**Ladybug toy that runs about the floor**

**Who and why**
- For young children, including under-threes, playing on hard indoor floors.
- A large toy retailer wants a lively, battery-powered ladybug robot that seems to walk. It lists the toy for a year at a time and reopens the price each year.

**What it does**
- Runs by itself at 0.2 to 0.35 m/s and turns away from walls and furniture without help.
- Six legs swing 1.5 to 2.5 times a second. Two wings open and shut 0.5 to 1 time a second.
- Shows lights and plays a tune.
- Plays for at least 3 hours on one set of household cells, which a parent can buy anywhere and change with a screwdriver.

**Limits**
- At most 175 mm long, 150 mm wide and 120 mm high with legs and wings at any point of their beat, to fit the shelf box.
- At most 320 g with cells.

**Abuse**
- EN 71-1 and EN 62115.
- 90 N pull on nose, eyes, antennae and each leg.
- 100 N from a child leaning on its back.
- 20 N from a fingertip lifting a wing at its tip.
- Drops from 850 mm, after which the cells stay shut in.
- A held leg or wing, or a cell put in backwards, does no damage.

**Volume and price**
- 200,000 a year.
- 3.80 euros ex works without cells, with room to go lower at the next talks.

**Our shop**
- We have a tool room, plastics moulding, printing, gluing and hand assembly. Regular suppliers cover metal pressings, die castings, turned and headed parts, wire goods, rubber, textiles, circuit boards, motors and packaging.

# The design

**Legs that walk, or legs that only seem to**

The first question is whether six legs can carry the toy. A foot 29 mm from its pivot, swinging ±10°, strokes about 10 mm. At two beats a second, with a foot always pushing, that gives at most 40 mm/s. The brief asks for at least 200 mm/s. The toy therefore rolls on wheels, and the legs swing with their soles 2.5 mm above the floor.

**Turning away from a wall for the price of one motor**

Two driven wheels with two motors, a bumper switch and a driver would steer well, but they add a motor and electronics to a toy at 3.80 euros. I use one motor and a turret instead. An upright spindle drives a wheel axle in a cage that is free to turn about the spindle.

Both tyres are fast on one axle, 11.4 mm to one side of the turret's axis and 5 mm to the other. While the way is clear, the cage cannot turn unless a tyre slips, so the toy runs straight. At a wall the tyres slip and the cage swings to a new heading. The inner tyre must help this swing, so it stands closer to the axis than 10 × 10/18 = 5.6 mm (wheel radius times gear ratio).

The rear wheels are smooth plastic, so they skid sideways as the toy turns.

**Choosing the cells**

The toy draws 0.3 to 0.45 A.
- AAA cells hold about 0.8 Ah at that current, which is under 3 hours.
- Three C cells side by side take 79 mm where AA cells take 44 mm. That stretches the toy from 156 to about 191 mm and adds about 125 g, over both limits.
- Three AA cells give 4.5 V and some 4 hours.

They lie crosswise in the belly between turret and rear axle.

**One gear train, three speeds**

The size 130 motor gives 1 mN·m at 7,000 rpm.

- **Wheels:** stages of 9:32 and 9:36 bring the spindle to 492 rpm. A 10:18 crown wheel brings the axle to 273 rpm. On 20 mm tyres that is 0.29 m/s.
- **Legs:** 10:40 from the spindle gives 123 rpm, or 2 beats a second.
- **Wings:** a further 12:38 gives 0.65 beats a second.

With 72% passed on, the spindle has 1 × 14.2 × 0.72 = 10 mN·m.
- Slipping the tyres under about 1.6 N of weight, at a friction of 0.7, takes 1.6 × 0.7 × 10 / 1.8 = 6 mN·m.
- A dog clutch in the leg branch rides over at 25 N·mm, which is 6 mN·m at the spindle.

The motor manages either one at its rated point. Both together take 12 mN·m, a fifth more, which slows it a little. At stall it has up to four times the rated torque, and its resettable fuse protects it.

**Swinging six legs with one plate**

Each side's three legs are one moulding on an upright post. A crank of 2.6 mm throw moves a flat slider. The slider swings both mouldings by arms of 15 mm, which gives ±10°. Six separate legs would need six pivots and links and would be easier to pull off.

The side walls grow from 1.2 mm at the foot to about 2.7 mm at the hip, and a webbed tray joins the hips.

**Wings inside the shelf box**

I tilt the hinges so that the wings stay within the box's limits even when a child lifts them to their stop. On level hinges, a wing lifted by hand to its 32° stop would reach 120 mm high, right at the limit. At 60° of tilt the pair, lifted by hand, would spread to about 160 mm. At 36° they reach 133 mm wide and 107 mm high in play, and 141 and 114 mm by hand.

A spring pushes a lifter against short levers on the wings, and a cam draws it back. A held wing therefore only squeezes the spring. The wings close by their own weight onto studs on the dome.

**Keeping small parts on**

Nose and eyes are glued into the belly by 3 mm stems. The eye has the shorter bond, about 5 mm, so 90 N gives about 2 MPa of shear. The antenna springs would uncoil under such a pull. An aramid cord inside each one, pinned in the bead and under the head's crown, takes the load instead.

**A child's weight on the wheels**

100 N on the back, 58 mm behind the turret, puts 68 N on the rear axle and 32 N on the turret. Each rear wheel stands 3.6 mm outside the middle of its bearing lug. The 2 mm axle sees 34 × 3.6 / 0.785 = 156 MPa, which drawn steel bears. The drive axle sees 32 × 3.65 / 0.785 = 149 MPa even with the turret's whole share on the outer tyre. The turret's share goes through the gear case and lid into two posts of the belly.

**Materials and tools**

At 200,000 a year every plastic piece earns a steel mould, so shape is nearly free as long as it draws.
- **ABS** makes belly, head, legs and wheels, because it is tough and takes solvent cement.
- **PC** makes the wings, whose tabs need its strength, and, left clear, the light dome and beads.
- **Acetal** makes gears, crank, slider and cage, which slide on their neighbours.
- **Nylon** makes the gear case and lid.

Skins are 1.3 to 1.5 mm thick with draft. Openings are shaped so that the mould halves shut on each other, and only a few pieces need a slide. Three of the shafts are headed from 2 mm wire, each with a collar that a gear or clutch disc is pressed against. Contacts are stamped from 0.3 mm strip.

**Cells, board and leads**

The plus contacts lie behind lips that only a cell's nub passes, so a reversed cell makes no contact. The board adds reverse protection and a 0.75 A resettable fuse. The slide switch is the only control.

No lead crosses a moving joint. Leads that pass the legs lie in forks under their sweep, and those from below the board rise through a keyhole in it. None of the four plugs fits another's header.

**Building it from the turret up**

1. The gearbox is built first. Its wheels go in last, because the turret's pinion is pressed on through the open cage.
2. The belly takes contacts, rear axle, guard ring, switch and speaker, then the gearbox.
3. Legs, slider, lifter and board follow from above.
4. Nose and eyes are glued, the dome is set on, and the head comes down with its wings and antennae.
5. Four screws from below close the body.

A parent opens only the battery door, by one captive screw.

**Check against the brief**

- **Speed:** 0.29 m/s at the motor's rated point, within the range. Lightly loaded, at 0.2 A, the motor runs at about 8,400 rpm and the toy at 0.34 m/s, close to the upper limit, and worn cells slow it. To be tested.
- **Turning at walls:** to be tested. The turret holds straight only while its tyres grip, so drag from a rug may make the toy wander.
- **Beats:** legs 2.05 and wings 0.65 a second at the rated point, within the range. They rise and fall with the speed, and at 8,400 rpm the legs come close to their limit of 2.5. To be tested.
- **Lights and tune:** two antenna lamps and a speaker are provided. The board's three lamps and its circuit are still to be modelled, and the tune is still to be programmed.
- **Play time:** to be tested, about 4 hours expected. But at the rated torque, wings, legs and speed fall below their ranges between about 3.7 and 3.5 V. The time to there must be worked out from the cells' discharge curve, and motor or gearing changed if it is under 3 hours.
- **Cells changed with a screwdriver:** met, three AA cells behind a door with one screw.
- **Size:** met, 156 × 133 × 107 mm at the ends of the beats, against 175 × 150 × 120 mm.
- **Mass:** estimated at 244 to 280 g, to be weighed.
- **90 N on nose, eyes and antennae:** to be tested.
- **90 N on a leg:** missed. A foot bears an estimated 45 N, and a sideways pull of 90 N makes the hip yield. I traded strength for slim, thin-walled legs. This must be solved before approval, because a small child could choke on a torn-off foot: the legs need thicker side walls and a stronger hip tray, pull-tested at 90 N in every direction. The model doesn't have these yet.
- **100 N on the back:** the axles hold with the load on the midplane, 58 mm behind the turret. A child leaning to one side can put all 68 N on one rear wheel, and 68 × 3.6 / 0.785 = 312 MPa is about where drawn C10C yields. Leaning further back adds to that. The rear axle must become thicker or of stronger steel before release. Leaning further forward loads the drive axle more, which is to be tested, as are dome and gearbox lid.
- **20 N on a wing:** to be tested. The wing's short tab works against a stop close to the hinge, and its ribs have no room to grow above the dome's edge. In ABS, which yields at about 43 MPa, the wing would start to yield at an estimated 17 N, 3 N short. The wings are therefore polycarbonate, which yields at about 60 MPa and so bears 17 × 60 / 43 = 24 N.
- **850 mm drop:** to be tested. Ribs under the door stiffen it where the cells land.
- **Held leg or wing, reversed cell:** covered by clutch, lifter spring and lips. To be tested.
- **EN 71-1 and EN 62115:** to be tested as a whole. The missed leg pull stands in the way.
- **Price:** not costed. That must be done before moulds are ordered, against 3.80 euros and the lower price of the next talks. One motor, no sensors, few slides in the moulds and one leg moulding a side serve it.

design.py (build123d, millimetres) builds the pieces and their assembly, and ends with product, the parts list, where each made piece names the folder of its shop programs. Its other words: bodies: what moves as one, the first standing still; joins: how the copies of a body hold; joints: a tree, each at 0 in the pose drawn; flexible: thin and springy; loops: pins that close a linkage; couples: gears, screws, belts and cables; followers: pushed along until they touch; rolls: how it runs on the floor; springs: their two ends; cables: drawn only; order: each copy with the way it comes from, and how far; show: about six seconds of the product at work; along: threaded on before the wire is fixed; in_place: wound, tied or threaded where it sits; yearly: how many are made in a year; spec: the ratings, loads, sizes and flows of such a product; turn: leaves its place by turning; drives: what moves each axis. Part 1 of 3:

FILE: design.py
"""Ladybug walking toy robot: a bump-and-go floor toy with swinging legs, flapping wings, lights and a tune.

The origin lies on the floor under the turret, the tail points to +x, and the toy's left side to -y.
"""

from functools import cache
from math import acos, copysign, cos, pi, radians, sin, tan

from build123d import *


# ---- Mouldings and fits
WALL = 1.5
THIN = 1.2  # ribs and small housings
DRAFT = 1  # degrees, on walls
PIN_DRAFT = 0.6  # on bosses, ribs and cores
EDGE_LEAN = 2.5  # on the edges of openings, where a mould's halves shut on each other
SHELL_LEAN = 0.04  # the share by which a shell narrows over its height, for draft at its rim
PLAY = 0.2  # between mouldings that run on each other
SEAT = 0.1  # between mouldings that locate each other
LEAD_IN = 0.3
SHAFT_D, SHAFT_CHAMFER, SHAFT_COLLAR_D, SHAFT_COLLAR_H = 2, 0.2, 3.4, 0.8  # gears are pressed up to the collar
RUN_BORE, PRESS_BORE, LOOSE_BORE = 2.1, 1.97, 2.2  # on a shaft of 2, which is knurled up to 2.07 where it is pressed in
SCREW_D, SCREW_L, SCREW_HEAD_D, SCREW_HEAD_H, SCREW_POINT = 2.2, 8, 4.2, 1.8, 1.8  # tapping screw ST2.2
KEEPER_L, KEEPER_D, KEEPER_T = 6, 7, 0.6  # the same with a washer head
MOUNT_SCREW_L = 9.5  # the two that pass both lid and case, and the door's
LEG_SCREW_D, LEG_SCREW_L, LEG_SCREW_HEAD, LEG_SCREW_WASHER, LEG_PILOT = 2.9, 9.5, (5.6, 2.4), (10.5, 0.7), 2.35  # tapping screw ST2.9 with a washer head
WASHER_D, WASHER_BORE, WASHER_T, WASHER_ROOM = 4.2, 1.7, 0.5, 0.7  # lies in the root of the thread, and keeps the door's screw captive
PILOT, CLEAR, BOSS_D, SPIGOT_D, WELL_D = 1.75, 2.5, 5, 4.6, 4.8
PC_PILOT = 1.85  # wider, so that polycarbonate doesn't crack
SOCKET_D = BOSS_D + 2 * SEAT
COLLAR_D = SOCKET_D + 2 * THIN

# ---- Skin: half outlines (x, y) from front to rear, and the domes over them
SEAM = 44  # where belly, head and dome meet
HEAD_X, HEAD_H, CHIN_H = -13, 23.3, 24
CHEEK = [(-33, 25.8), (-24, 29.8), (-13, 31.5), (-3, 27.2), (4, 15.5), (6.5, 0)]
HEAD_PLAN = [(-45.5, 0), (-44, 10), (-39.5, 19.5), *CHEEK]
CHIN_PLAN = [(-55, 0), (-51.5, 9), (-42.5, 19), *CHEEK]
NECK_X = -3.3  # the head's rear edge
BODY_X, DOME_H, DOME_FULL, DOME_WALL, BOWL_H, BOWL_FULL = 30, 36.5, 2.1, 1.3, 27.3, 3
BODY_PLAN = [(-13, 0), (-9.5, 18.5), (0, 32), (16, 42), (36, 45), (58, 42), (76, 32), (88, 17.5), (92.5, 0)]
SHELL_X, SHELL_Z, SHELL_H, SHELL_FULL, WING_WALL = 29, 45, 42.2, 2.1, 1.4
SHELL_PLAN = [(-16, 0), (-12, 23), (-2.5, 39.5), (11.5, 49.5), (29, 53), (53, 50.5), (75, 41), (90.5, 24.5), (96.5, 0)]
SHELL_TUCK = 14  # degrees that the shell runs on below its widest line
WING_FRONT, WING_RIM, SPINE_GAP, WING_TIP_R, WING_CORNER_R = -5, 39.5, 4, 14, 3
BAND_XS, BAND_W, BAND_H = (3, 16, 30, 44, 58, 72), 1.6, 0.5  # ridges across the dome
LENS_XS, LENS_YS, LENS_R, LENS_H = (9.5, 23, 37, 51, 65), (-20, -10, 0, 10, 20), 4.5, 0.7
REST_AT, REST_D = (58, 15), 3  # studs on the dome that the shut wings lie on
ARCH_W, ARCH_H, DOME_TAB_W, DOME_TAB_L = 24.5, 17, 8, 2.5  # the dome's opening to the head

# ---- Face and antennae
NOSE_X, NOSE_R, NOSE_H = -44.2, 10.5, 13.5
EYE_X, EYE_Y, EYE_R, EYE_H, BULGE_H, CAP_FULL = -44, 17.6, 7, 8.6, 7.5, 2.2
STEM_D, EYE_STEM, NOSE_STEM, STEM_BOSS_TOP = 3, 4, 6, SEAM + 1
ANTENNA_AT, ANTENNA_OUT = (-29, 15, 61.3), 21  # the root, and degrees outward from straight back
STALK_RISE, STALK_BOW, STALK_BOW_R = 1.5, 34, 28
ANTENNA_SUNK, ANTENNA_BOSS_D, LEAD_HOLE = 5, 7.4, 3.5
STALK_D, STALK_WIRE, STALK_PITCH, CUFF_D, CUFF_L, FLARE_L = 4.8, 0.5, 0.55, 7.6, 3.85, 2.2
BEAD_R, BEAD_NECK_D, BEAD_NECK_L, BEAD_SPIGOT, BEAD_BORE = 6.9, 7.2, 10.6, 3.5, 4
BEAD_AT = FLARE_L + CUFF_L + BEAD_NECK_L  # from the end of the bow
SLEEVE_D, SLEEVE_BORE, SLEEVE_PAST = 3.4, 2.4, 2  # keeps the leads out of the coils
CORD_D, CORD_PIN_D, CORD_PIN_L = 0.8, 1.5, 6  # a cord between two pins takes a pull on the bead
HEAD_PIN_AT, BEAD_PIN_AT = ANTENNA_SUNK + WALL, 12.1  # under the root, and under the bead's middle
LED_D, LED_FLANGE_D, LED_FLANGE_H, LED_H, LED_LEGS, LED_PITCH = 3, 3.8, 1, 5.2, 4, 2.5  # T-1 lamp

# ---- Turret guard
GUARD_D, GUARD_Z, GUARD_TOP = 42, 3, 16.5
NECK_D, NECK_Z, NECK_RIBS = 38, 11, 6

# ---- Legs
SOLE, HIP, ROCKER_T = 2.5, 37.5, 2
PIVOT_X, PIVOT_Y, ROCKER_ARM, LEG_SWING = 45, 25, 15, 10
LEGS = [(10, -30, -10), (45.5, -37, 2), (85, -23.5, 20)]  # left side: the thigh's middle, and the foot's turn toward the tail
SHIN = [(SOLE, 21), (8, 19), (11.5, 15), (14.5, 10.6), (20, 8.5), (30, 7.3), (HIP + 0.3, 5.2)]  # a leg's outer line: height and reach
BOOT_W, THIGH_TAPER, HIP_TAPER = 16.4, 1, 1.2  # across the sole, and what each side loses toward the hip
BOOT_BACK, TOE_AT, TOE_R, TOE_H, INSTEP_R = 14, 17, 8.7, 11.5, 5
HEEL = [(-2.1, 13.5), (0.9, 6), (8.1, 2.1)]  # an arc: out from the leg's open side, and height
INBOARD = [(-7, 10), (-7, -31.4), (18.9, -28.3), (33.8, -33.4), (57.1, -33.4), (73.8, -28.7), (75, -22.1), (103, -22.9), (103, 10)]  # the legs' open inner side
BACKS = (1, 3, 6)  # the corners at which the three legs' backs begin
# The spine is a tray with slanting webs, so that it bears a twist
SPINE_INSIDE = [(5.3, -21.4), (20, -19.6), (58, -20.5), (72, -16), (83, -15.7)]
SPINE_FLOOR = [(88.6, -19.6), (90.4, -23), (76, -23), (74, -20.3), (70, -26), (62, -28.2), (55, -32), (53, -33), (35, -33), (20, -27.5), (16, -31), (3.6, -31), (3.6, -25)]  # the outer edges of floor and walls
SPINE_WALL = [(83, -19.7), (81.4, -20.3), (81.8, -25), (79.5, -25.4), (77.8, -20.2), (73.8, -20.2), (69.9, -25.9), (62, -28.1), (55, -31.6), (51, -31.6), (50.6, -39), (40.4, -39), (40, -31.6), (34.4, -31.6), (19, -26.6),
              (16, -26.9), (14, -33), (4.3, -31.3)]
SPINE_POCKETS = [[(7, -22.8), (13.8, -22), (12.6, -25.2), (6.7, -25.2)], [(6.6, -26.6), (12.8, -26.6), (11.2, -34), (6, -34)], [(16.6, -21.6), (24.4, -21.3), (19.8, -24.4), (15.6, -24.2)],
                 [(26.6, -21.8), (32.2, -29.2), (22, -25.8)], [(28.8, -21.4), (39, -21.7), (34.3, -28.8)], [(38.8, -25.6), (39.4, -30.1), (35.8, -30.1)], [(42.8, -31), (48.2, -31), (48.2, -40), (42.8, -40)],
                 [(51, -21.9), (59.4, -21.8), (55.2, -29.4), (51.2, -30)], [(61.4, -22.2), (66.2, -25.4), (57.6, -28.6)], [(62.6, -20.6), (71.2, -18), (68.4, -24.6)]]
HIP_SLOPES = [(0, 18, 28, 34), (38, 53, 32, 40.5), (77, 90, 19.8, 26)]  # the tray falls to each thigh: x from, to, y from, to
KEELS = [[(3.6, -25.6), (20, -23.4), (20, -26.6), (3.6, -29)],  # under the outer hips
         [(68.5, -17.4), (72, -16), (83, -15.7), (88.6, -19.6), (90.4, -23), (87.6, -23), (83.5, -19.7), (79.5, -19.8), (79.5, -23), (76, -23), (74, -20.3), (69.5, -21.1)]]
KEEL_Z, LEG_WALL, THIGH_THICKER = 32.2, 1.2, 1.6  # the thighs' walls grow toward the hip
SPINE_REST = (22.4, 23.4, 21, 32)  # a rib close under the spine, which takes a pull on the front leg: x from, to, y from, to
NICHES = [(0, 21.5, 20.3), (33.5, 57.5, 28.5), (73, 110, 11.7)]  # room for each leg in the belly: from x, to x, and its back
SPINE_Z, SPINE_TOP = HIP - ROCKER_T, 43.5
PIVOT_D, LEG_HUB_D, ARM_W, ARM_Z, ARM_WALL = 7.8, 12.2, 6.5, 36.5, 1.9

# ---- Wing hinges
HINGE_AT, HINGE_TILT, WING_LIFT = (-13, 19.2, 56.5), 36, 25
TAB_W, TAB_T, TAB_LEAN, HINGE_PIN_D, HINGE_PIN_L, LEVER_L = 10.5, 2.6, 2.2, 4, 2, 10.8
TAB_TOP = [(-0.6, 5.4), (0.1, 6.9), (1.3, 7.9), (11, 13.2)]  # in the hinge's frame: the knuckle's arc, and the tab's root in the wing
TAB_UNDER = [(13.5, 16.1), (17.5, 18.8), (17.5, 17.4), (9.2, 9.1), (3.2, 5.8), (1.9, 0.5)]  # on into the wing, and back along the underside
TAB_RIB = [(0, 0), (1.3, -1.5), (9.4, 4.9), (16, 11), (21, 14), (29, 17.3), (42, 20), (54, 22), (54, 25), (42, 25.4), (30, 24), (20, 20.5), (13, 15), (9, 10.8), (1, 6)]  # ribs under the tab, which run on in the wing
TAB_RIB_YS, TAB_RIB_W, TAB_RIB_END, WING_RIB_W = (-3.9, -1.3, 1.3, 3.9), 1.2, 19, 1
LEVER_SIDE = [(-TAB_W / 2, -LEVER_L), (-0.6, -LEVER_L), (-0.4, -7.4), (TAB_W / 2, 0)]
NOTCH_FRONT, STOP_Z, BEARING_FRONTS, BEARING_BACK, GROOVE_END = -16.4, 61, (-26.5, -20.5), -7.5, 26.5
BEARING_CORES = [(-24.5, -17.2, 12.7, 14.3), (-18.9, -17.5, 24, 26.4)]  # x from, to, y from, to
BRIDGE_X0, BRIDGE_X1, PAD_X1, BRIDGE_Z, BRIDGE_TOP, BRIDGE_END, BRIDGE_SCREW = -23, -15.4, -10.5, 54.1, 56.5, 26.2, (-19, 7)
INNER_PAD, OUTER_PAD, PAD_FOOT = (10.9, 13.5), 22.6, 47.5  # the outer pad stands on a rib of the belly

# ---- Cell bay, for three cells IEC LR6 (AA)
CELL_D, CELL_L, CELL_PITCH, CELL_NUB_D, CELL_NUB_H = 14.3, 50.3, 14.6, 5.1, 1.2
BAY_X, BAY_L, BAY_W, BELLY_Z, BAY_TOP = 50, 44, 56, 14, 30.3
BAY_X0, BAY_X1, ROOF = BAY_X - BAY_L / 2, BAY_X + BAY_L / 2, BAY_TOP + WALL
DOOR_Z, DOOR_TOP, BOX_X0 = 13.5, BELLY_Z + WALL, 22.5
CELL_Z = (DOOR_TOP + BAY_TOP) / 2
DOOR_TAB_Y, DOOR_TAB_W, DOOR_TAB_L, DOOR_SCREW_X, DOOR_EAR_W = 14, 8, 3.9, 76.8, 9
DOOR_RIB_H, DOOR_RIB_RAMP, DOOR_PAD_X, DOOR_PAD_H = 2.5, 2.5, 68, 1.5  # under the door, which the cells land on when the toy is dropped
DIVIDER_H, DIVIDER_T, DIVIDER_Y = 3.8, 1.3, 12
STRIP_T, CONTACT_W, CONTACT_H, CONTACT_R, STRAP_H, DIMPLE_D, DIMPLE_H = 0.3, 9, 14.4, 0.3, 2.5, 2.6, 1
PLUS_Y = BAY_W / 2 - STRIP_T - DIMPLE_H  # where a cell's nub lies
LIP_Y, LIP_GAP, GROOVE_T = PLUS_Y - 0.6, 6.4, 0.6  # the nub passes between the lips; the flat end of a reversed cell stops on them
CELL_SPRING_D, CELL_SPRING_WIRE, CELL_SPRING_COILS, CELL_SPRING_FREE = 6, 0.45, 3, 9.5  # 3.5 N on a cell of 49.2, 4.6 N on one of 50.5; it bears being pressed solid
CELL_SPRING_L = BAY_W / 2 - STRIP_T + PLUS_Y - CELL_L
CELLS = [(BAY_X + k * CELL_PITCH, side) for k, side in ((-1, 1), (0, -1), (1, 1))]  # x, and the side of the minus end
SIGN_Y, SIGN_L, SIGN_W, SIGN_SUNK = 20, 5, 1, 0.3  # plus and minus, in the bay's ceiling
TAG_W, TAG_L, TAG_HOLE, TAG_SLOT = 3, 4.3, 1.5, 1
DIMPLE_AT, TAG_HOLE_AT = CELL_Z - BAY_TOP + CONTACT_H, CONTACT_H + TAG_L - TAG_W / 2  # over a contact's foot
POT_W, POT_Y, POT_WALL, POT_TOP = 5, (25.1, 28.5), 1, 35.2  # each tag is potted in a well on the roof, which locks the contact in and covers it

# ---- Wheels
AXLE_Z, WHEEL_W, RIM_D, RIM_W, RIDGE_H, RIDGE_W = 10, 4.2, 16, 2.8, 0.4, 1.2
TYRE_W, TYRE_ROUND, TYRE_GRIP = 2.6, 1.1, 0.4
# Both drive wheels are fast on their axle, so their own grip holds the turret straight until they slip. The inner one stands nearer to the
# turret's axis than AXLE_Z * PINION_TEETH / CROWN_TEETH, so that its grip too turns the turret on at a wall, however the toy leans.
OUTER_TREAD, INNER_TREAD = -11.4, 5
TREAD_AT = WHEEL_W - RIM_W / 2  # from the hub's end
REAR_X, REAR_D, REAR_Y, LUG_Y, LUG_R = 85, 16, 7.6, (5, 7.2), 3.4
REAR_AXLE_L = 2 * (REAR_Y + WHEEL_W)  # its wheels are pressed on flush

# ---- Gears, module 0.5
MODULE, PRESSURE, BACKLASH = 0.5, 20, 0.1  # the backlash comes off the larger gear of a pair
MOTOR_TEETH, FIRST_TEETH, FIRST_PINION_TEETH, SPINDLE_TEETH, PINION_TEETH, CROWN_TEETH = 9, 32, 9, 36, 10, 18
CLUTCH_TEETH, CRANK_TEETH, CAM_TEETH = 40, 12, 38
TOOTH_FORM = {9: (0.4, 0.9), 10: (0.35, 0.95), 12: (0.3, 1), 32: (-0.4, 1), 36: (-0.4, 1), 38: (-0.3, 1), 40: (-0.35, 1)}  # profile shift, addendum
FIRST_X = MODULE * (FIRST_PINION_TEETH + SPINDLE_TEETH) / 2
MOTOR_X = FIRST_X + MODULE * (MOTOR_TEETH + FIRST_TEETH) / 2
CRANK_X = -MODULE * (PINION_TEETH + CLUTCH_TEETH) / 2
CROWN_RS, CROWN_TIP, CROWN_ROOT, CROWN_BACK, CROWN_LASH = (4.3, 5.3), 2.3, 3.35, 4.6, 0.17
FACE, HUB_D = 2, 4.4
SPINDLE_Z, SPINDLE_L, SPINDLE_GEAR_Z, SPINDLE_WHEEL_Z = 13, 30, 30.1, 33.8
TURRET_PINION_H = 4  # it is pressed on flush with the spindle's end
FIRST_Z, FIRST_WHEEL_Z, FIRST_SHAFT_Z, FIRST_SHAFT_L = 33.3, 36.3, 28.6, 14
MOTOR_PINION_H, MOTOR_HUB_D, MOTOR_HUB_H = 6.7, 5.4, 3.2  # it is pressed on flush with the shaft's end
DISC_Z, DISC_D, DISC_HUB_D, CLUTCH_Z, CLUTCH_FACE, DOGS, DOG_W, DOG_H, DOG_R = 26.2, 10, 5.6, 30.3, 2.5, 6, 1, 0.5, 3
DISC_SEAT = CLUTCH_Z - SHAFT_COLLAR_H - PLAY
SPRING_D, SPRING_WIRE, SPRING_COILS, SPRING_FREE, SPRING_SUNK = 4.6, 0.45, 4, 9.2, 0.8
CRANK_Z, CRANK_SHAFT_Z, CRANK_SHAFT_L, CAM_Z, DRUM_TOP = 38.5, 23, 20, 38.9, 44.7
FLANGE_D, FLANGE_Z, FLANGE_TOP = 11, 41.2, 42  # keeps the crank under the lid
SPRING_L = CRANK_Z - (CLUTCH_Z + CLUTCH_FACE - SPRING_SUNK)
JOURNAL_D, JOURNAL_PLAY, PIN_D, CAM_PIN_D, PIN_CHAMFER, CRANK_THROW, CAM_THROW = 9, 0.15, 3.4, 2.6, 0.5, 2.6, 1.9

# ---- Turret and gearbox
CAGE_R, CAGE_W, CAGE_Z, CAGE_TOP, CAGE_SCREW_X, CAGE_BOSS_Z, CAGE_WELL_Z, COVER_Z = 16.3, 17, 3, 22, 10.3, 5.6, 4.2, 1.8
SWIVEL_D, SWIVEL_TOP, SWIVEL_BOSS_TOP, WINDOW = 6, 27.3, 29.1, (15.4, 3.6)
AXLE_ENDS = (OUTER_TREAD - RIM_W / 2, CAGE_W / 2)
CROWN_HUB = (WALL + PLAY + SHAFT_COLLAR_H - CAGE_W / 2, INNER_TREAD - TREAD_AT)  # from the axle's collar to the inner wheel
CASE_Z, CASE_TOP, CASE_W, CASE_X1, CASE_R, CASE_WALL = 24, 41.3, 25.4, 26.3, 4, 1.3
LID_TOP, PAD_TOP, LIP_H, LID_TAIL_W, CLOSER_Z = CASE_TOP + WALL, 43.8, 1, 9, 33.5
FRONT_EAR, REAR_EAR = (-20.2, 14), (29.3, 12.3)
MOUNTS = [(FRONT_EAR[0], -FRONT_EAR[1]), REAR_EAR]  # screws through lid and case into the belly
CLOSERS = [FRONT_EAR, (REAR_EAR[0], -REAR_EAR[1])]  # screws through the lid into the case
SLIDER_Z, SLIDER_T, SLIDER_BAR, LIFTER_T, RIB_TOP = 45, 2, 2.4, 1.6, 44.4
LIFTER_Z = SLIDER_Z + SLIDER_T + PLAY
GUIDE_XS = (-22, 7.8, 38.5)  # the posts that slider and lifter run on
POST_D, GUIDE_SHOULDER = 4.4, 6
GUIDE_W, SLOT_W = POST_D + 0.3, PIN_D + PLAY
LIFTER_TOP = LIFTER_Z + LIFTER_T
CRANK_PIN_TOP, LEG_PIN_TOP = SLIDER_Z + SLIDER_T - 0.3, SLIDER_Z + SLIDER_T + 1.4  # the slider meets its pins one after another
FINGER_Y, FINGER_R, OVERRUN = 15.3, 1.3, 0.6
LIFT_SPRING_D, LIFT_SPRING_WIRE, LIFT_SPRING_COILS, LIFT_SPRING_FREE, LIFT_SPRING_L = 4.2, 0.45, 12, 16.4, 8.6  # 5.1 N shut, 2.6 N open; the wings take 1.7 N
LIFT_SPRING_X, LIFT_SPRING_Z = GUIDE_XS[0] + POST_D / 2, LIFTER_Z + SEAT + LIFT_SPRING_D / 2
TROUGH_TOP = LIFTER_Z + LIFT_SPRING_D + PLAY
GUIDE_TOPS = (TROUGH_TOP + PLAY, LIFTER_TOP + PLAY, SLIDER_Z + SLIDER_T + PLAY)
FINGER_X = HINGE_AT[0] - TAB_T / 2 - FINGER_R + 0.1

# ---- Bought units and the board
MOTOR_D, MOTOR_FLATS, MOTOR_L, MOTOR_BOSS_D, MOTOR_BOSS_H, MOTOR_SHAFT_L = 20.4, 15.4, 25.1, 6.15, 1.6, 11.8  # frame size 130
MOTOR_HOLES, MOTOR_THREAD, MOTOR_TAIL, MOTOR_TAGS, MOTOR_TAG_X, MOTOR_TAG_H, MOTOR_SCREW_L = 12.4, 3.5, 2.1, 15.2, 1.7, 4, 5
SWITCH_L, SWITCH_W, SWITCH_H, SWITCH_LEVER, SWITCH_TRAVEL, SWITCH_PITCH, SWITCH_PIN_L = 12.7, 6.9, 8, (4, 3, 6), 4, 4.7, 3.2
SWITCH_X, SWITCH_Z = 81.5, SEAM - SEAT - SWITCH_W / 2
SPEAKER_X, SPEAKER_Z, SPEAKER_D, SPEAKER_H, SPEAKER_RIM, SPEAKER_RIM_H = 56, ROOF + 1, 28, 5, 2, 0.6
SPEAKER_TRAY, SPEAKER_FLOOR, SPEAKER_CUP, SPEAKER_VENT, SPEAKER_TAGS, SPEAKER_TAG_PITCH = 2.6, 22, 13.5, 2.2, 8.9, 2.7
GRILLE_W, GRILLE_PITCH, GRILLE_LS = 1.8, 3.8, (14, 20, 22, 20, 14)
BOARD_X, BOARD_Z, BOARD_L, BOARD_W, BOARD_T, BOARD_R, BOARD_SCREW = 68.6, 47, 32, 36, 1.2, 2, (70.8, 7.6)
KEYHOLE_X, KEYHOLE_D, KEYHOLE_SLIT = -10.5, 5, 2  # the leads come up through it, far from the legs
SERIES = {"XH": (2.5, 5.75, 4.9, 9.8, 0.95), "PH": (2, 4.5, 3.9, 8, 0.75), "ZH": (1.5, 3.5, 3, 5.5, 0.73)}  # JST plugs: pitch, width, length beyond the pins, height and hole
PLUGS = {"supply": (-4.4, 13, 2, "XH"), "speaker": (-4, -13, 2, "ZH"), "motor": (-11.5, -10, 2, "PH"), "antennae": (-11.5, 9.5, 4, "PH")}  # middle on the board, poles and series: none fits another's header
NECK_AT, NECK_SOCKET, NECK_PLUG, NECK_PLUG_IN, NECK_GRIP, NECK_PITCH, CRADLE_TOP = (-32, -11.5, 37), (3.9, 7.5, 8.7), (2.5, 6.3, 4.2), 3, 0.04, 1.25, 42  # the antennae's in-line plug, which stands in the open chin
HEAD_SCREW, DOME_SCREW, SPIGOT_Z = (-28.7, 23), (63, 35.7), 41  # the four wells under the belly
WELL_TOP = SPIGOT_Z - WALL
POWER_LEAD, SIGNAL_LEAD, NECK_CABLE = 1, 0.7, 1.8  # PVC wire, AWG 26 and 32, and a cable with four cores of AWG 32
LEAD_Y, LEAD_Z, CHIN_LEAD_Z, FORK_H = 17, 33.2, 30.2, 2  # the leads are pressed into forks, under the legs' sweep
CHIN_FORKS, ROOF_FORKS, PLUS_FORK = [(-12, -16.5), (15, -16.4)], [(34.5, -LEAD_Y), *[(x, y) for x in (PIVOT_X, 51) for y in (LEAD_Y, -LEAD_Y)]], (63.8, -19.5)


# ---------------------------------------------------------------- shapes that several pieces use

def both(x, y):
    """A place and its mirror image."""
    return [(x, y), (x, -y)]


def slope(degrees):
    return tan(radians(degrees))


def rod(x, y, d, z0, z1):
    """An upright cylinder."""
    return Solid.make_cylinder(d / 2, abs(z1 - z0), Plane((x, y, min(z0, z1))))


def post(x, y, d, root, tip):
    """An upright boss or core pin, d across at its tip and drafted from there to its root."""
    length = abs(tip - root)
    return Solid.make_cone(d / 2 + length * slope(PIN_DRAFT), d / 2, length, Plane((x, y, root), z_dir=(0, 0, tip - root)))


def bore(x, y, d, mouth, end):
    """A pin hole with a lead-in at its mouth."""
    way = Plane((x, y, mouth), z_dir=(0, 0, end - mouth))
    return Solid.make_cylinder(d / 2, abs(end - mouth), way).fuse(Solid.make_cone(d / 2 + LEAD_IN, d / 2, LEAD_IN, way))


def peg(x, y, d, root, tip, lead=PIN_CHAMFER):
    """An upright pin with a lead-in at its tip."""
    return Pos(x, y) * turned([(0, root), (d / 2, root), (d / 2, tip - lead), (d / 2 - lead, tip), (0, tip)])


def pilot(x, y, mouth, depth, d=PILOT):
    """A drafted hole with a lead-in, for a tapping screw; a negative depth goes down."""
    way = Plane((x, y, mouth), z_dir=(0, 0, depth))
    return Solid.make_cone(d / 2, d / 2 - abs(depth) * slope(PIN_DRAFT), abs(depth), way).fuse(Solid.make_cone(d / 2 + LEAD_IN, d / 2 - 0.1, LEAD_IN + 0.1, way))


def rib(x0, x1, y0, y1, root, tip, radius=0, draft=PIN_DRAFT):
    """An upright rib, block or pocket with these sides at its tip, drafted from there to its root."""
    grow = abs(tip - root) * slope(draft)
    with BuildPart() as block:
        with BuildSketch(Plane(((x0 + x1) / 2, (y0 + y1) / 2, root), x_dir=(1, 0, 0), z_dir=(0, 0, tip - root))):
            sides = abs(x1 - x0) + 2 * grow, abs(y1 - y0) + 2 * grow
            RectangleRounded(*sides, radius + grow) if radius else Rectangle(*sides)
        extrude(amount=abs(tip - root), taper=draft)
    return block.part


def prism(points, plane, start, end, taper=0):
    """A polygon on a plane, drawn out along the plane's normal."""
    way = plane.z_dir * (end - start)
    faces = (Face(Wire.make_polygon([plane.from_local_coords((u, v, start)) for u, v in corners])) for corners in (points, points[::-1]))
    face = max(faces, key=lambda face: face.normal_at().dot(way))
    return Solid.extrude_taper(face, way, taper) if taper else Solid.extrude(face, way)


def arch(full, steps, last, tuck=0):
    """Shares of width and height along a quarter section; full: 2 an ellipse, 3 nearly square."""
    turns = [radians((last + tuck) * k / steps - tuck) for k in range(steps + 1)]
    sizes = [(cos(t) ** full + abs(sin(t)) ** full) ** (-1 / full) for t in turns]
    lean = 0 if tuck else SHELL_LEAN
    return [(s * cos(t) * (1 - lean * s * sin(t)), s * sin(t)) for s, t in zip(sizes, turns)]


def dome(plan, crown, base, height, full=2, inset=0, tuck=0):
    """A smooth body lofted through copies of a plan that shrink toward its crown. An inset one is the room inside, and runs past the base."""
    half = Edge.make_spline([Vector(x, y) for x, y in plan], [Vector(0, 1), Vector(0, -1)], scale=False)
    rim = [half @ (k / 16) + (half % (k / 16)).cross(Vector(0, 0, 1)) * inset for k in range(17)]
    rows = arch(full, 13, 87.5, tuck)
    if inset > 0 and not tuck:
        rows.insert(0, (1 + SHELL_LEAN * rows[1][1], -rows[1][1]))
    sections = []
    for wide, high in rows:
        z = base + high * (height - copysign(1, height) * inset)
        sides = [[Vector(crown + (p.X - crown) * wide, side * p.Y * wide, z) for p in rim[::side]] for side in (1, -1)]
        step = (sides[0][1] - sides[0][0]).length
        sections.append(Wire([Edge.make_spline(points, [Vector(0, side * step), Vector(0, -side * step)], parameters=list(range(17)), scale=False)
                              for points, side in zip(sides, (1, -1))]))
    return Solid.make_loft(sections)


def cap(radius, height, inset=0):
    """A round dome on z = 0; an inset one runs past its base."""
    way, past = copysign(1, height), 1 if inset else 0
    radius, height = radius - inset, height - way * inset
    points = [(wide * radius, high * height) for wide, high in arch(CAP_FULL, 8, 90)]
    lean = SHELL_LEAN * radius / abs(height)
    with BuildPart() as body:
        with BuildSketch(Plane.XZ):
            with BuildLine():
                Spline(*points, tangents=((-lean, way), (-1, 0)))
                Polyline(points[-1], (0, -way * past), *[(radius + lean * past, -way * past)] * past, points[0])
            make_face()
        revolve(axis=Axis.Z)
    return body.part


def turned(points):
    """A solid of revolution about z through (radius, height) points."""
    return Solid.revolve(Face(Wire.make_polygon([(r, 0, z) for r, z in points])), 360, Axis.Z)


def half_tooth(count, radius):
    """Half the angle of an involute tooth at a radius."""
    pressure = radians(PRESSURE)
    there = acos(min(MODULE * count / 2 * cos(pressure) / radius, 1))
    shift = TOOTH_FORM[count][0]
    at_pitch = (pi / 2 + 2 * shift * tan(pressure) - (BACKLASH / MODULE if shift < 0 else 0)) / count
    return at_pitch + tan(pressure) - pressure - tan(there) + there


def teeth(count, turn=0):
    """The face of a spur gear, with a tooth at the angle turn."""
    shift, addendum = TOOTH_FORM[count]
    pitch = MODULE * count / 2
    root, tip = pitch - MODULE * (1.25 - shift), pitch + MODULE * (addendum + shift)
    start = max(root, pitch * cos(radians(PRESSURE)))
    radii = [start + (tip - start) * share for share in (0, 0.15, 0.5, 1)]

    def at(radius, angle):
        return Vector(radius * cos(angle), radius * sin(angle))

    edges = []
    for k in range(count):
        middle, foot = radians(turn) + 2 * pi * k / count, half_tooth(count, start)
        for side in (-1, 1):
            edges.append(Edge.make_spline([at(r, middle + side * half_tooth(count, r)) for r in radii]))
            if start > root:
                edges.append(Edge.make_line(at(root, middle + side * foot), at(start, middle + side * foot)))
        edges.append(Edge.make_three_point_arc(*(at(tip, middle + side * half_tooth(count, tip)) for side in (-1, 0, 1))))
        edges.append(Edge.make_three_point_arc(*(at(root, middle + a) for a in (foot, pi / count, 2 * pi / count - foot))))
    return Face(Wire(edges))


def meshed(count, angle, other):
    """The angle of a gear that meshes, along x, with one that stands at angle."""
    return 180 + (180 - count * angle) / other


def hinge_plane(side):
    """A wing's frame: y along its hinge, z the way it leaves its mould. side: -1 left, 1 right."""
    x, y, z = HINGE_AT
    return Plane((x, side * y, z), x_dir=(1, 0, 0), z_dir=(0, side * sin(radians(HINGE_TILT)), cos(radians(HINGE_TILT))))


def by_hinge(along, out):
    """(y, z) of a point that lies so far up the right hinge's axis, and so far out from it."""
    point = hinge_plane(1).from_local_coords((0, -along, out))
    return point.Y, point.Z


def cross_hole(z, length):
    """For a pin of the antenna's cord, along y."""
    return Solid.make_cylinder(CORD_PIN_D / 2 + SEAT / 4, length, Plane((0, -length / 2, z), z_dir=(0, 1, 0)))


def antenna_root(side):
    """Where an antenna leaves the head, upright; x is the way it leans."""
    x, y, z = ANTENNA_AT
    return Location((x, side * y, z), side * ANTENNA_OUT)


def on_stalk(turn, beyond=0):
    """A place on an antenna's middle line, from its root: so many degrees round its bow, and straight on from there."""
    return Pos(STALK_BOW_R, 0, STALK_RISE) * Rot(0, turn, 0) * Pos(-STALK_BOW_R, 0, beyond)

# ---------------------------------------------------------------- belly, head, dome, wings and legs

def niches(grow=0, top=SEAM + 10):
    """The room that the six legs swing in."""
    grow += (SEAM - top) * slope(EDGE_LEAN)
    return [rib(x0 - grow, x1 + grow, side * (back - grow), side * 70, NECK_Z, top, 2 + grow, EDGE_LEAN) for x0, x1, back in NICHES for side in (1, -1)]


def bay(grow=0):
    return rib(BAY_X0 - grow, BAY_X1 + grow, -BAY_W / 2 - grow, BAY_W / 2 + grow, NECK_Z, BAY_TOP + grow, grow)


@cache
def belly_body(inset=0):
    """Chin, bowl, turret neck and cell box as one solid; inset, the room in them."""
    half = BAY_W / 2 + WALL - inset
    with BuildPart() as body:
        add(dome(CHIN_PLAN, HEAD_X, SEAM, -CHIN_H, 2, inset))
        add(dome(BODY_PLAN, BODY_X, SEAM, -BOWL_H, BOWL_FULL, inset))
        with Locations(*[(x, y, SEAM) for x, y in both(EYE_X, EYE_Y)]):
            add(cap(EYE_R + SEAT, -BULGE_H, inset))
        add(niches(inset, ROOF) if inset else niches(), mode=Mode.SUBTRACT)
        add(post(0, 0, NECK_D - 2 * inset, ROOF + 2, NECK_Z - inset))
        if inset:
            add(rib(BOX_X0 + inset, BAY_X, 1 - half, half - 1, ROOF - 2, BELLY_Z + inset))
            add(bay(inset), mode=Mode.SUBTRACT)
        else:
            add(rib(BOX_X0, BAY_X1 + WALL, -half, half, ROOF, BELLY_Z, 2))
    return body.part


def switch_notch():
    half = (SWITCH_LEVER[0] + SWITCH_TRAVEL + 1) / 2
    return rib(SWITCH_X + SWITCH_H - 1, SWITCH_X + 2 * SWITCH_H, -half, half, SEAM + 1, SWITCH_Z - SWITCH_LEVER[1] / 2 - 0.5, draft=3)


def tab_notches():
    """Gaps in the bay's front wall for the door's tabs."""
    half = DOOR_TAB_W / 2 + PLAY
    return [rib(BAY_X0 - WALL - 0.3, BAY_X0 + 1, y - half, y + half, NECK_Z, DOOR_TOP + 2 * WALL, draft=3) for y in (DOOR_TAB_Y, -DOOR_TAB_Y)]


def cell_ends():
    """The bay's end walls: a groove for each contact behind two lips, and room for the straps that join two cells."""
    wall, low, half = BAY_W / 2, DOOR_TOP - 1, CONTACT_W / 2 + SEAT
    with BuildPart() as ends:
        for side in (1, -1):
            add(rib(BAY_X0 - 0.5, BAY_X1 + 0.5, side * LIP_Y, side * (wall + 0.5), BAY_TOP + 0.5, DOOR_TOP))
            rooms = [rib(BAY_X, BAY_X + side * CELL_PITCH, side * (LIP_Y - 1), side * wall, low, BAY_TOP - CONTACT_H + STRAP_H + PLAY)]
            for x, _ in CELLS:
                rooms += [rib(x - half, x + half, side * (wall - GROOVE_T), side * wall, low, BAY_TOP), rib(x - LIP_GAP / 2, x + LIP_GAP / 2, side * (LIP_Y - 1), side * (wall - 0.3), low, BAY_TOP)]
            add(rooms, mode=Mode.SUBTRACT)
    return ends.part


def signs():
    with BuildPart() as marks:
        with BuildSketch(Plane.XY.offset(BAY_TOP)):
            with Locations(*[at for x, _ in CELLS for at in both(x, SIGN_Y)]):
                Rectangle(SIGN_L, SIGN_W)
            with Locations(*[(x, -side * SIGN_Y) for x, side in CELLS]):
                Rectangle(SIGN_W, SIGN_L)
        extrude(amount=SIGN_SUNK)
    return marks.part


def tag_pot(x, side, grow=0):
    """The room round a contact's tag; grown, the well's outside."""
    ends = (ROOF, POT_TOP) if grow else (POT_TOP, ROOF)
    return rib(x - POT_W / 2 - grow, x + POT_W / 2 + grow, side * (POT_Y[0] - grow), side * (POT_Y[1] + grow), *ends)


def fork(x, y, root, z, d, turn=0):
    """A rib across a lead that runs along x at the height z, and the slot that grips the lead."""
    half, top, place = d / 2, z + FORK_H, Location((x, y, 0), turn)
    side = [(half, z - half), (half, top - 0.5), (half + 0.5, top + 0.3)]
    return place * rib(-THIN / 2, THIN / 2, -half - THIN, half + THIN, root, top), place * prism(side + [(-v, w) for v, w in side[::-1]], Plane.YZ, -THIN, THIN)


def grille(x, z0, z1, turn=0):
    with BuildPart() as slots:
        with BuildSketch(Plane.XY.offset(z0)):
            for k, length in enumerate(GRILLE_LS):
                with Locations(Location((x, 0), turn)), Locations(((k - len(GRILLE_LS) // 2) * GRILLE_PITCH, 0)):
                    SlotOverall(length, GRILLE_W, rotation=90)
        extrude(amount=z1 - z0)
    return slots.part


WELLS = both(*HEAD_SCREW) + both(*DOME_SCREW)
STEMS = [(NOSE_X, 0, SEAM - 12), *[(x, y, SEAM - EYE_STEM - 0.5) for x, y in both(EYE_X, EYE_Y)]]
TAGS = [(BAY_X + k * CELL_PITCH, k * way) for way in (-1, 1) for k in (1, -1)]  # x and side: the two with leads, then the two bridges'


def make_belly():
    low, pocket = BELLY_Z - 1, SWITCH_L / 2 + SEAT
    forks = [fork(x, y, low, CHIN_LEAD_Z, NECK_CABLE) for x, y in CHIN_FORKS] + [fork(*PLUS_FORK, ROOF - 1, LEAD_Z, POWER_LEAD, 90)]
    forks += [fork(x, y, ROOF - 1, LEAD_Z, POWER_LEAD if y > 0 else NECK_CABLE) for x, y in ROOF_FORKS]
    (neck_x, neck_y, neck_z), (deep, wide) = NECK_AT, (size / 2 + SEAT / 2 for size in NECK_SOCKET[:2])
    with BuildPart() as room:  # the room inside, less all that stands in it
        add(belly_body(WALL))
        add(rib(SWITCH_X, SWITCH_X + SWITCH_H + SEAT, -pocket, pocket, SEAM + 1, SWITCH_Z - SWITCH_W / 2))
        standing = [post(x, y, COLLAR_D, low, SEAM + 1) for x, y in WELLS]
        standing += [post(x, y, STEM_D + 2 * THIN, low, STEM_BOSS_TOP) for x, y, _ in STEMS]
        standing += [post(*MOUNTS[0], BOSS_D, low, CASE_TOP - WALL), post(DOOR_SCREW_X, 0, BOSS_D, low, BELLY_Z + SCREW_L + 2)]
        standing += [rib(SWITCH_X - THIN - SEAT, SWITCH_X - 2 * SEAT, -pocket - THIN / 2, pocket + THIN / 2, low, SWITCH_Z - 1.2),  # cradle of the switch
                     rib(SWITCH_X - THIN / 2, 100, -THIN / 2, THIN / 2, low, SWITCH_Z - SWITCH_W / 2)]
        standing += [rib(SWITCH_X - THIN, 100, side * (pocket + SEAT), side * (pocket + THIN), low, SEAM - 1) for side in (1, -1)]
        standing += [rib(neck_x - deep - THIN, neck_x + deep + THIN, neck_y + side * (wide - 0.7), neck_y + side * (wide + 1), low, CRADLE_TOP) for side in (1, -1)]  # cradle of the neck's socket
        standing += [rib(HINGE_AT[0] - WALL / 2, HINGE_AT[0] + WALL / 2, side * OUTER_PAD, side * (OUTER_PAD + 10), low, SEAM + 1) for side in (1, -1)]  # under the hinge bridge's outer pads
        add(standing + [body for body, _ in forks], mode=Mode.SUBTRACT)
    with BuildPart() as lugs:  # bearings of the rear axle
        add([rib(BAY_X1, REAR_X + 2 * LUG_R, side * LUG_Y[0], side * LUG_Y[1], ROOF + 2, 0) for side in (1, -1)])
        with BuildSketch(Plane.XZ):
            Polygon((BAY_X1, ROOF + 2), (BAY_X1, BELLY_Z), (REAR_X - LUG_R / 2, REAR_D / 2 - LUG_R), (REAR_X + LUG_R, REAR_D / 2 - LUG_R), (REAR_X + LUG_R + 1, ROOF + 2), align=None)
        extrude(amount=BAY_W, both=True, mode=Mode.INTERSECT)
        fillet(lugs.edges().filter_by(Axis.Y).group_by(Axis.Z)[0], LUG_R - 0.5)
    with BuildPart() as belly:
        add(belly_body())
        add(lugs.part)
        add(post(DOOR_SCREW_X, 0, BOSS_D + 1, ROOF - 8, DOOR_TOP))
        add(rib(BAY_X1, DOOR_SCREW_X, -2, 2, ROOF - 8, DOOR_TOP))
        with PolarLocations(0, NECK_RIBS):  # the guard ring stops against these
            add(rib(NECK_D / 2 - 1, GUARD_D / 2 - 0.2, -THIN / 2, THIN / 2, ROOF - 4, GUARD_TOP))
        add(room.part, mode=Mode.SUBTRACT)
        add([post(x, y, STEM_D + 2 * THIN, SEAM, STEM_BOSS_TOP) for x, y, _ in STEMS])
        add([rib(HINGE_AT[0] - WALL / 2, HINGE_AT[0] + WALL / 2, side * OUTER_PAD, side * BRIDGE_END, SEAM, PAD_FOOT - SEAT) for side in (1, -1)])

        # cell bay
        add([bay(), *tab_notches()], mode=Mode.SUBTRACT)
        add(rib(BAY_X1 - 1, BAY_X1 + 2 * WALL, -DOOR_EAR_W / 2 - PLAY, DOOR_EAR_W / 2 + PLAY, NECK_Z, DOOR_TOP), mode=Mode.SUBTRACT)
        front, rear = BAY_X - CELL_PITCH / 2, BAY_X + CELL_PITCH / 2  # the front divider runs right across, and stiffens the roof under the legs' posts
        dividers = [(front, -LIP_Y, LIP_Y), (rear, DIVIDER_Y, LIP_Y), (rear, -LIP_Y, -DIVIDER_Y)]
        add([cell_ends(), *[rib(x - DIVIDER_T / 2, x + DIVIDER_T / 2, y0, y1, BAY_TOP + 0.5, BAY_TOP - DIVIDER_H) for x, y0, y1 in dividers]])
        add([signs(), *[rib(x - TAG_W / 2 - SEAT, x + TAG_W / 2 + SEAT, side * (BAY_W / 2 - TAG_SLOT), side * BAY_W / 2, BAY_TOP, ROOF, draft=0) for x, side in TAGS]], mode=Mode.SUBTRACT)

        # on the bay's roof
        for side in (1, -1):
            y, (x0, x1, y0, y1) = side * PIVOT_Y, SPINE_REST
            add([post(PIVOT_X, y, PIVOT_D, ROOF, SPINE_TOP - LEAD_IN), peg(PIVOT_X, y, PIVOT_D, SPINE_TOP - LEAD_IN, SPINE_TOP + PLAY, LEAD_IN), rib(x0, x1, side * y0, side * y1, ROOF, SPINE_Z - 0.3)])
            add([rib(PIVOT_X - 7, PIVOT_X + 7, y - 1, y + 1, ROOF, SPINE_Z - SEAT), rib(PIVOT_X - 1, PIVOT_X + 1, side * (LEAD_Y + 2), y, ROOF, SPINE_Z - SEAT),  # gussets, which the hub rests on
                 rib(PIVOT_X - 1, PIVOT_X + 1, side * 10.6, side * (LEAD_Y + 2), ROOF, LEAD_Z + FORK_H)])
        add([tag_pot(x, side, POT_WALL).cut(tag_pot(x, side)) for x, side in TAGS])
        add([post(*MOUNTS[1], BOSS_D, ROOF, CASE_TOP - WALL), *[post(x, y, BOSS_D, ROOF, BOARD_Z) for x, y in both(*BOARD_SCREW)]])
        with Locations((SPEAKER_X, 0, ROOF)):
            outer, inner = SPEAKER_D / 2 + SEAT, SPEAKER_D / 2 - SPEAKER_RIM
            add(turned([(inner, 0), (inner, 1), (outer, 1), (outer + SEAT, 2), (outer + THIN, 2), (outer + THIN + SEAT, 0)]))
        add(grille(SPEAKER_X, BAY_TOP, ROOF), mode=Mode.SUBTRACT)

        # holes
        holes = [switch_notch(), pilot(DOOR_SCREW_X, 0, DOOR_TOP, SCREW_L - WALL + 0.7)]
        for (x, y), play in zip(WELLS, (SEAT, SEAT, PLAY, PLAY)):  # the dome's spigots stand far apart
            holes += [post(x, y, WELL_D, low, WELL_TOP), rod(x, y, CLEAR, WELL_TOP, SPIGOT_Z), bore(x, y, SPIGOT_D + 2 * play + SEAT / 2, SEAM, SPIGOT_Z)]
        holes += [post(x, y, STEM_D + SEAT / 2, STEM_BOSS_TOP, floor) for x, y, floor in STEMS]
        holes += [pilot(x, y, SPINE_TOP + PLAY, -LEG_SCREW_L - 1, LEG_PILOT) for x, y in both(PIVOT_X, PIVOT_Y)]
        holes += [slot for _, slot in forks] + [fork(x, side * (POT_Y[0] - POT_WALL / 2), ROOF, LEAD_Z, POWER_LEAD, 90)[1] for x, side in TAGS[:2]]
        holes.append(rib(neck_x - deep, neck_x + deep, neck_y - wide, neck_y + wide, CRADLE_TOP + 1, neck_z))
        holes += [pilot(x, y, BOARD_Z, ROOF + 2 - BOARD_Z) for x, y in both(*BOARD_SCREW)]
        holes += [pilot(*MOUNTS[0], CASE_TOP - WALL, -SCREW_L - 4), pilot(*MOUNTS[1], CASE_TOP - WALL, -SCREW_L)]
        add(holes, mode=Mode.SUBTRACT)
        with Locations((REAR_X, 0, REAR_D / 2)):
            Cylinder(LOOSE_BORE / 2, BAY_W, rotation=(90, 0, 0), mode=Mode.SUBTRACT)
    return belly.part


def make_guard_ring():
    high, seat = GUARD_TOP - GUARD_Z, NECK_Z - GUARD_Z
    neck, outer = NECK_D / 2 + SEAT / 2, GUARD_D / 2
    with BuildPart() as ring:
        with BuildSketch(Plane.XZ) as section:
            Polygon((outer - WALL + 0.1, 0), (outer - high * slope(DRAFT), 0), (outer, high), (neck + (high - seat) * slope(PIN_DRAFT), high), (neck, seat), (outer - WALL - 0.1, seat - 1), align=None)
            fillet(section.vertices().group_by(Axis.Y)[0], 0.4)
        revolve(axis=Axis.Z)
    return ring.part


def behind_neck(lean, gap=0):
    """All behind the head's rear edge."""
    return prism([(NECK_X + gap - lean * 10, SEAM - 10), (120, SEAM - 10), (120, SEAM + 50), (NECK_X + gap + lean * 50, SEAM + 50)], Plane.XZ, -70, 70)


def face_seats(gap=1.5 * SEAT):
    """Where nose and eyes stand in the head."""
    return [Pos(NOSE_X, 0, SEAM) * cap(NOSE_R, NOSE_H, -gap), *[Pos(x, y, SEAM) * cap(EYE_R, EYE_H, -gap) for x, y in both(EYE_X, EYE_Y)]]


def wing_notch(side):
    """Its front wall stops the wing. It is drafted downward under the notch's overhanging side, and upward over the other."""
    half, (_, y, _), lean = TAB_W / 2 + PLAY, HINGE_AT, 20 * slope(PIN_DRAFT + 0.2)
    outline = [by_hinge(along, out) for along, out in ((-half, -8), (half, -8), (half, 12), (-half, 12))]
    with BuildPart() as notch:
        for way in (1, -1):
            add(prism([(NOTCH_FRONT + way * lean, STOP_Z - 20), (10, STOP_Z - 20), (10, STOP_Z + 20), (NOTCH_FRONT - way * lean, STOP_Z + 20)], Plane.XZ, -side * y, -side * (y + way * 20)))
        add(prism([(side * y, z) for y, z in outline], Plane.YZ, NOTCH_FRONT - 1, 10), mode=Mode.INTERSECT)
    return notch.part


def pin_groove(side):
    """The seat of a wing's two pins, open below."""
    frame = hinge_plane(side)
    with BuildPart() as groove:
        with BuildSketch(Plane(frame.origin - frame.y_dir * side * (TAB_W / 2 + HINGE_PIN_L + PLAY), x_dir=(1, 0, 0), z_dir=frame.y_dir)):
            with Locations((0, 1.5)):
                SlotCenterToCenter(3, HINGE_PIN_D + 2 * SEAT, rotation=90)
        extrude(amount=side * 2 * TAB_W)
        split(bisect_by=Plane((0, side * GROOVE_END, HINGE_AT[2] - HINGE_PIN_D / 2), z_dir=(0, -side, -slope(DRAFT))))
    return groove.part


def antenna_socket(side):
    """Under it lies the seat of the cord's pin."""
    x, y, z = ANTENNA_AT
    seat = antenna_root(side) * cross_hole(-HEAD_PIN_AT, ANTENNA_BOSS_D + 0.6)
    return post(x, side * y, STALK_D + SEAT / 2, z + 5, z - ANTENNA_SUNK).fuse(rod(x, side * y, LEAD_HOLE, z - HEAD_PIN_AT, z), seat)


def make_head():
    top, groove = SEAM + HEAD_H + 1, HINGE_PIN_D / 2 + SEAT
    near, far = TAB_W / 2 + PLAY, TAB_W / 2 + HINGE_PIN_L + PLAY
    with BuildPart() as room:  # the room inside, less all that hangs in it
        add(dome(HEAD_PLAN, HEAD_X, SEAM, HEAD_H, 2, WALL))
        for side in (1, -1):
            x, y = HEAD_SCREW
            hanging = [post(x, side * y, BOSS_D, top, SPIGOT_Z), rib(x - 2.2, x + 1.2, side * y, side * (y + 8), top, SPIGOT_Z),
                       post(BRIDGE_SCREW[0], side * BRIDGE_SCREW[1], BOSS_D, top, BRIDGE_TOP),
                       post(ANTENNA_AT[0], side * ANTENNA_AT[1], ANTENNA_BOSS_D, top, ANTENNA_AT[2] - HEAD_PIN_AT)]
            cores = [rib(x0, x1, side * y0, side * y1, SEAM, top, 0.5) for x0, x1, y0, y1 in BEARING_CORES]
            # A frame round the wing's notch: a bearing block each side, and a rib under the edge that stops the wing
            for x0, x1, start, end in ((BEARING_FRONTS[0], BEARING_BACK, near - 3.4, far + THIN), (BEARING_FRONTS[1], BEARING_BACK, 1 - near, -far - 6), (NOTCH_FRONT - 2.2, NOTCH_FRONT + 0.3, near, -near)):
                y0, y1 = (side * by_hinge(along, -groove)[0] for along in (start, end))
                hanging.append(rib(x0, x1, y0, y1, top, SEAM).split(hinge_plane(side).offset(-groove)).cut(*cores))
            add(hanging, mode=Mode.SUBTRACT)
    with BuildPart() as head:
        add(dome(HEAD_PLAN, HEAD_X, SEAM, HEAD_H))
        add(room.part, mode=Mode.SUBTRACT)
        add([post(x, y, SPIGOT_D, SEAM, SPIGOT_Z) for x, y in both(*HEAD_SCREW)])
        add([behind_neck(-slope(EDGE_LEAN)), *face_seats()], mode=Mode.SUBTRACT)
        add([cut(side) for cut in (wing_notch, pin_groove, antenna_socket) for side in (1, -1)], mode=Mode.SUBTRACT)
        add([pilot(x, y, SPIGOT_Z, SCREW_L + 2.5) for x, y in both(*HEAD_SCREW)], mode=Mode.SUBTRACT)
        add([pilot(x, y, BRIDGE_TOP, SCREW_L - 1) for x, y in both(*BRIDGE_SCREW)], mode=Mode.SUBTRACT)
    return head.part


def face_cap(radius, height, stem):
    with BuildPart() as part:
        add(cap(radius, height))
        add(cap(radius, height, WALL), mode=Mode.SUBTRACT)
        add([post(0, 0, STEM_D, height - WALL / 2, STEM_BOSS_TOP - SEAM), rod(0, 0, STEM_D, -stem, STEM_BOSS_TOP - SEAM)])
        chamfer(part.edges().sort_by(Axis.Z)[0], LEAD_IN)
    return part.part


def make_nose():
    return face_cap(NOSE_R, NOSE_H, NOSE_STEM)


def make_eye():
    return face_cap(EYE_R, EYE_H, EYE_STEM)


def dome_arch():
    with BuildPart() as opening:
        with BuildSketch(Plane.YZ.offset(NECK_X - 10)):
            with Locations((0, SEAM - 2)):
                Ellipse(ARCH_W, ARCH_H + 2)
        extrude(amount=10 + WALL + 1)
    return opening.part

def make_light_dome():
    top, front = SEAM + DOME_H + 2, NECK_X + PLAY
    skin = dome(BODY_PLAN, BODY_X, SEAM, DOME_H, DOME_FULL)
    with BuildPart() as bands:
        add(dome(BODY_PLAN, BODY_X, SEAM, DOME_H, DOME_FULL, -BAND_H))
        add(Compound([rib(x - BAND_W / 4, x + BAND_W / 4, -60, 60, SEAM, top, draft=DRAFT) for x in BAND_XS]), mode=Mode.INTERSECT)
    with BuildPart() as rests:
        add([post(x, y, REST_D, SEAM + DOME_H / 2, top + 5) for x, y in both(*REST_AT)])
        add(shell(WING_WALL + SEAT / 2), mode=Mode.INTERSECT)
    spots = [max(skin.find_intersection_points(Axis((x, y + 0.01, 0), (0, 0, 1))), key=lambda hit: hit[0].Z) for x in LENS_XS for y in LENS_YS]
    with BuildPart() as room:  # the room inside, less all that hangs in it
        add(dome(BODY_PLAN, BODY_X, SEAM, DOME_H, DOME_FULL, DOME_WALL))
        add(behind_neck(slope(DRAFT), PLAY + WALL), mode=Mode.INTERSECT)
        x, y = DOME_SCREW
        for side in (1, -1):
            add([post(x, side * y, BOSS_D, top, SPIGOT_Z), rib(x - 1.2, x + 2.2, side * y, side * (y + 8), top, SPIGOT_Z)], mode=Mode.SUBTRACT)
        add(rib(SWITCH_X + SWITCH_H / 2, 100, -THIN / 2, THIN / 2, top, SEAM), mode=Mode.SUBTRACT)  # holds the switch down
    with BuildPart() as cover:
        add(skin)
        add(bands.part)
        add([Solid.make_sphere(LENS_R, Plane(point - normal * (LENS_R - LENS_H), z_dir=normal.cross(Vector(1, 0, 0)))) for point, normal in spots])
        add(rests.part)
        add(behind_neck(slope(DRAFT), PLAY), mode=Mode.INTERSECT)
        add(room.part, mode=Mode.SUBTRACT)
        add(rib(front - DOME_TAB_L, front + 1, -DOME_TAB_W / 2, DOME_TAB_W / 2, SEAM + ARCH_H - 1, SEAM + ARCH_H + THIN))  # goes under the head
        add(dome_arch(), mode=Mode.SUBTRACT)
        add([post(x, y, SPIGOT_D, SEAM, SPIGOT_Z) for x, y in both(*DOME_SCREW)])
        add([pilot(x, y, SPIGOT_Z, SCREW_L + 4.5, PC_PILOT) for x, y in both(*DOME_SCREW)], mode=Mode.SUBTRACT)
    return cover.part


def shell(inset=0):
    return dome(SHELL_PLAN, SHELL_X, SHELL_Z, SHELL_H, SHELL_FULL, inset, SHELL_TUCK)


def wing_blank():
    """What the left wing takes of the shell: seen from behind and from the side."""
    with BuildPart() as blank:
        with BuildSketch(Plane.YZ.offset(WING_FRONT)) as back:
            Polygon((-70, WING_RIM), (-SPINE_GAP / 2, WING_RIM), (-SPINE_GAP / 2, 100), (-70, 100), align=None)
            fillet(back.vertices().group_by(Axis.X)[-1].sort_by(Axis.Y)[0], WING_TIP_R)
        extrude(amount=120)
        with BuildSketch(Plane.XZ) as side:
            Polygon((WING_FRONT, WING_RIM), (130, WING_RIM), (130, 100), (WING_FRONT, 100), align=None)
            fillet(side.vertices().group_by(Axis.X)[0].sort_by(Axis.Y)[0], WING_CORNER_R)
        extrude(amount=80, both=True, mode=Mode.INTERSECT)
    return blank.part


def tab_sides():
    """Tab and lever seen from the front: the tab narrows toward the wing."""
    half, high = TAB_W / 2, 19
    top = half - high * slope(TAB_LEAN)
    return prism([*LEVER_SIDE, (top, high), (-top, high), (-half, 0)], Plane.YZ, -high, high)


def wing_tab():
    """Tab, hinge pins and lever, in the hinge's frame."""
    (_, end), (low, high) = ((min(sizes), max(sizes)) for sizes in zip(*TAB_RIB))
    with BuildPart() as ribs:  # thin under the wing, so that they leave no sink mark
        for y in TAB_RIB_YS:
            add([rib(-1, TAB_RIB_END, y - TAB_RIB_W / 2, y + TAB_RIB_W / 2, high, low), rib(TAB_RIB_END, end, y - WING_RIB_W / 2, y + WING_RIB_W / 2, high, TAB_RIB[4][1] - 2)])
        add(prism(TAB_RIB, Plane.XZ, -TAB_W, TAB_W), mode=Mode.INTERSECT)
    with BuildPart() as tab:
        with BuildSketch(Plane.XZ):
            with BuildLine():
                knuckle = ThreePointArc(*TAB_TOP[:3])
                Polyline(knuckle @ 1, TAB_TOP[3], *TAB_UNDER, (TAB_T / 2, 0), (TAB_T / 2 - 0.5, -LEVER_L), (-TAB_T / 2 + LEVER_L * slope(PIN_DRAFT), -LEVER_L), (-TAB_T / 2, 0), (0.1 - HINGE_PIN_D / 2, 0.5), knuckle @ 0)
            make_face()
        extrude(amount=TAB_W / 2, both=True)
        add(tab_sides(), mode=Mode.INTERSECT)  # the lever
        Cylinder(HINGE_PIN_D / 2, TAB_W + 2 * HINGE_PIN_L, rotation=(90, 0, 0))
        add(ribs.part)
    return tab.part


@cache
def make_left_wing():
    with BuildPart() as cover:
        add(shell())
        add(wing_blank(), mode=Mode.INTERSECT)
        add(shell(WING_WALL), mode=Mode.SUBTRACT)
    with BuildPart() as wing:
        add(hinge_plane(-1).to_local_coords(cover.part))
        add(wing_tab())
    return wing.part


def make_right_wing():
    with BuildPart() as wing:
        add(make_left_wing())
        mirror(about=Plane.XZ, mode=Mode.REPLACE)
    return wing.part


def boot(inset=0):
    """A leg with its foot toward +x, as one solid; inset, the room in it."""
    shin, back, sections = Edge.make_spline([Vector(reach, 0, z) for z, reach in SHIN]), -BOOT_BACK - inset, []
    for k in range(15):
        point = shin @ (k / 14) - Vector(0, 1, 0).cross(shin % (k / 14)) * inset
        reach, z = point.X, (shin @ (k / 14)).Z - inset if k in (0, 14) else point.Z
        high = (z - SOLE) / (HIP - SOLE)
        half = BOOT_W / 2 - inset - THIGH_TAPER * high - HIP_TAPER * high ** 8 - THIGH_THICKER * inset / LEG_WALL * high ** 2
        nose = Edge.make_three_point_arc((reach - half, -half, z), (reach, 0, z), (reach - half, half, z))
        sections.append(Wire([nose, *Wire.make_polygon([(reach - half, half, z), (back, half, z), (back, -half, z), (reach - half, -half, z)], close=False).edges()]))
    with BuildPart() as leg:
        add(Solid.make_loft(sections))
        with Locations((TOE_AT, 0, SOLE)):
            add(cap(TOE_R, TOE_H, inset))
        if not inset:
            fillet(leg.edges(Select.NEW).sort_by(SortBy.LENGTH)[-1], INSTEP_R)
    return leg.part


def boots(inset=0):
    """The left side's three legs."""
    return [Location((x, y, 0), turn - 90) * boot(inset) for x, y, turn in LEGS]


def inboard(top):
    """All on the body's side of the legs' open backs."""
    return prism(INBOARD, Plane.XY, 0, top, EDGE_LEAN)


def heels():
    """What rounds the three heels."""
    rounds = []
    for (x, y, _), corner in zip(LEGS, BACKS):
        start, end = INBOARD[corner:corner + 2]
        along = (Vector(end) - Vector(start)).normalized()
        middle = Vector(start) + along * along.dot(Vector(x, y) - Vector(start))
        with BuildPart() as heel:
            with BuildSketch(Plane(middle, x_dir=along.cross(Vector(0, 0, 1)), z_dir=-along)):
                with BuildLine():
                    ThreePointArc(*HEEL)
                    Polyline(HEEL[2], (HEEL[2][0], 1), (HEEL[0][0], 1), HEEL[0])
                make_face()
            extrude(amount=TOE_R + 3, both=True)
        rounds.append(heel.part)
    return rounds
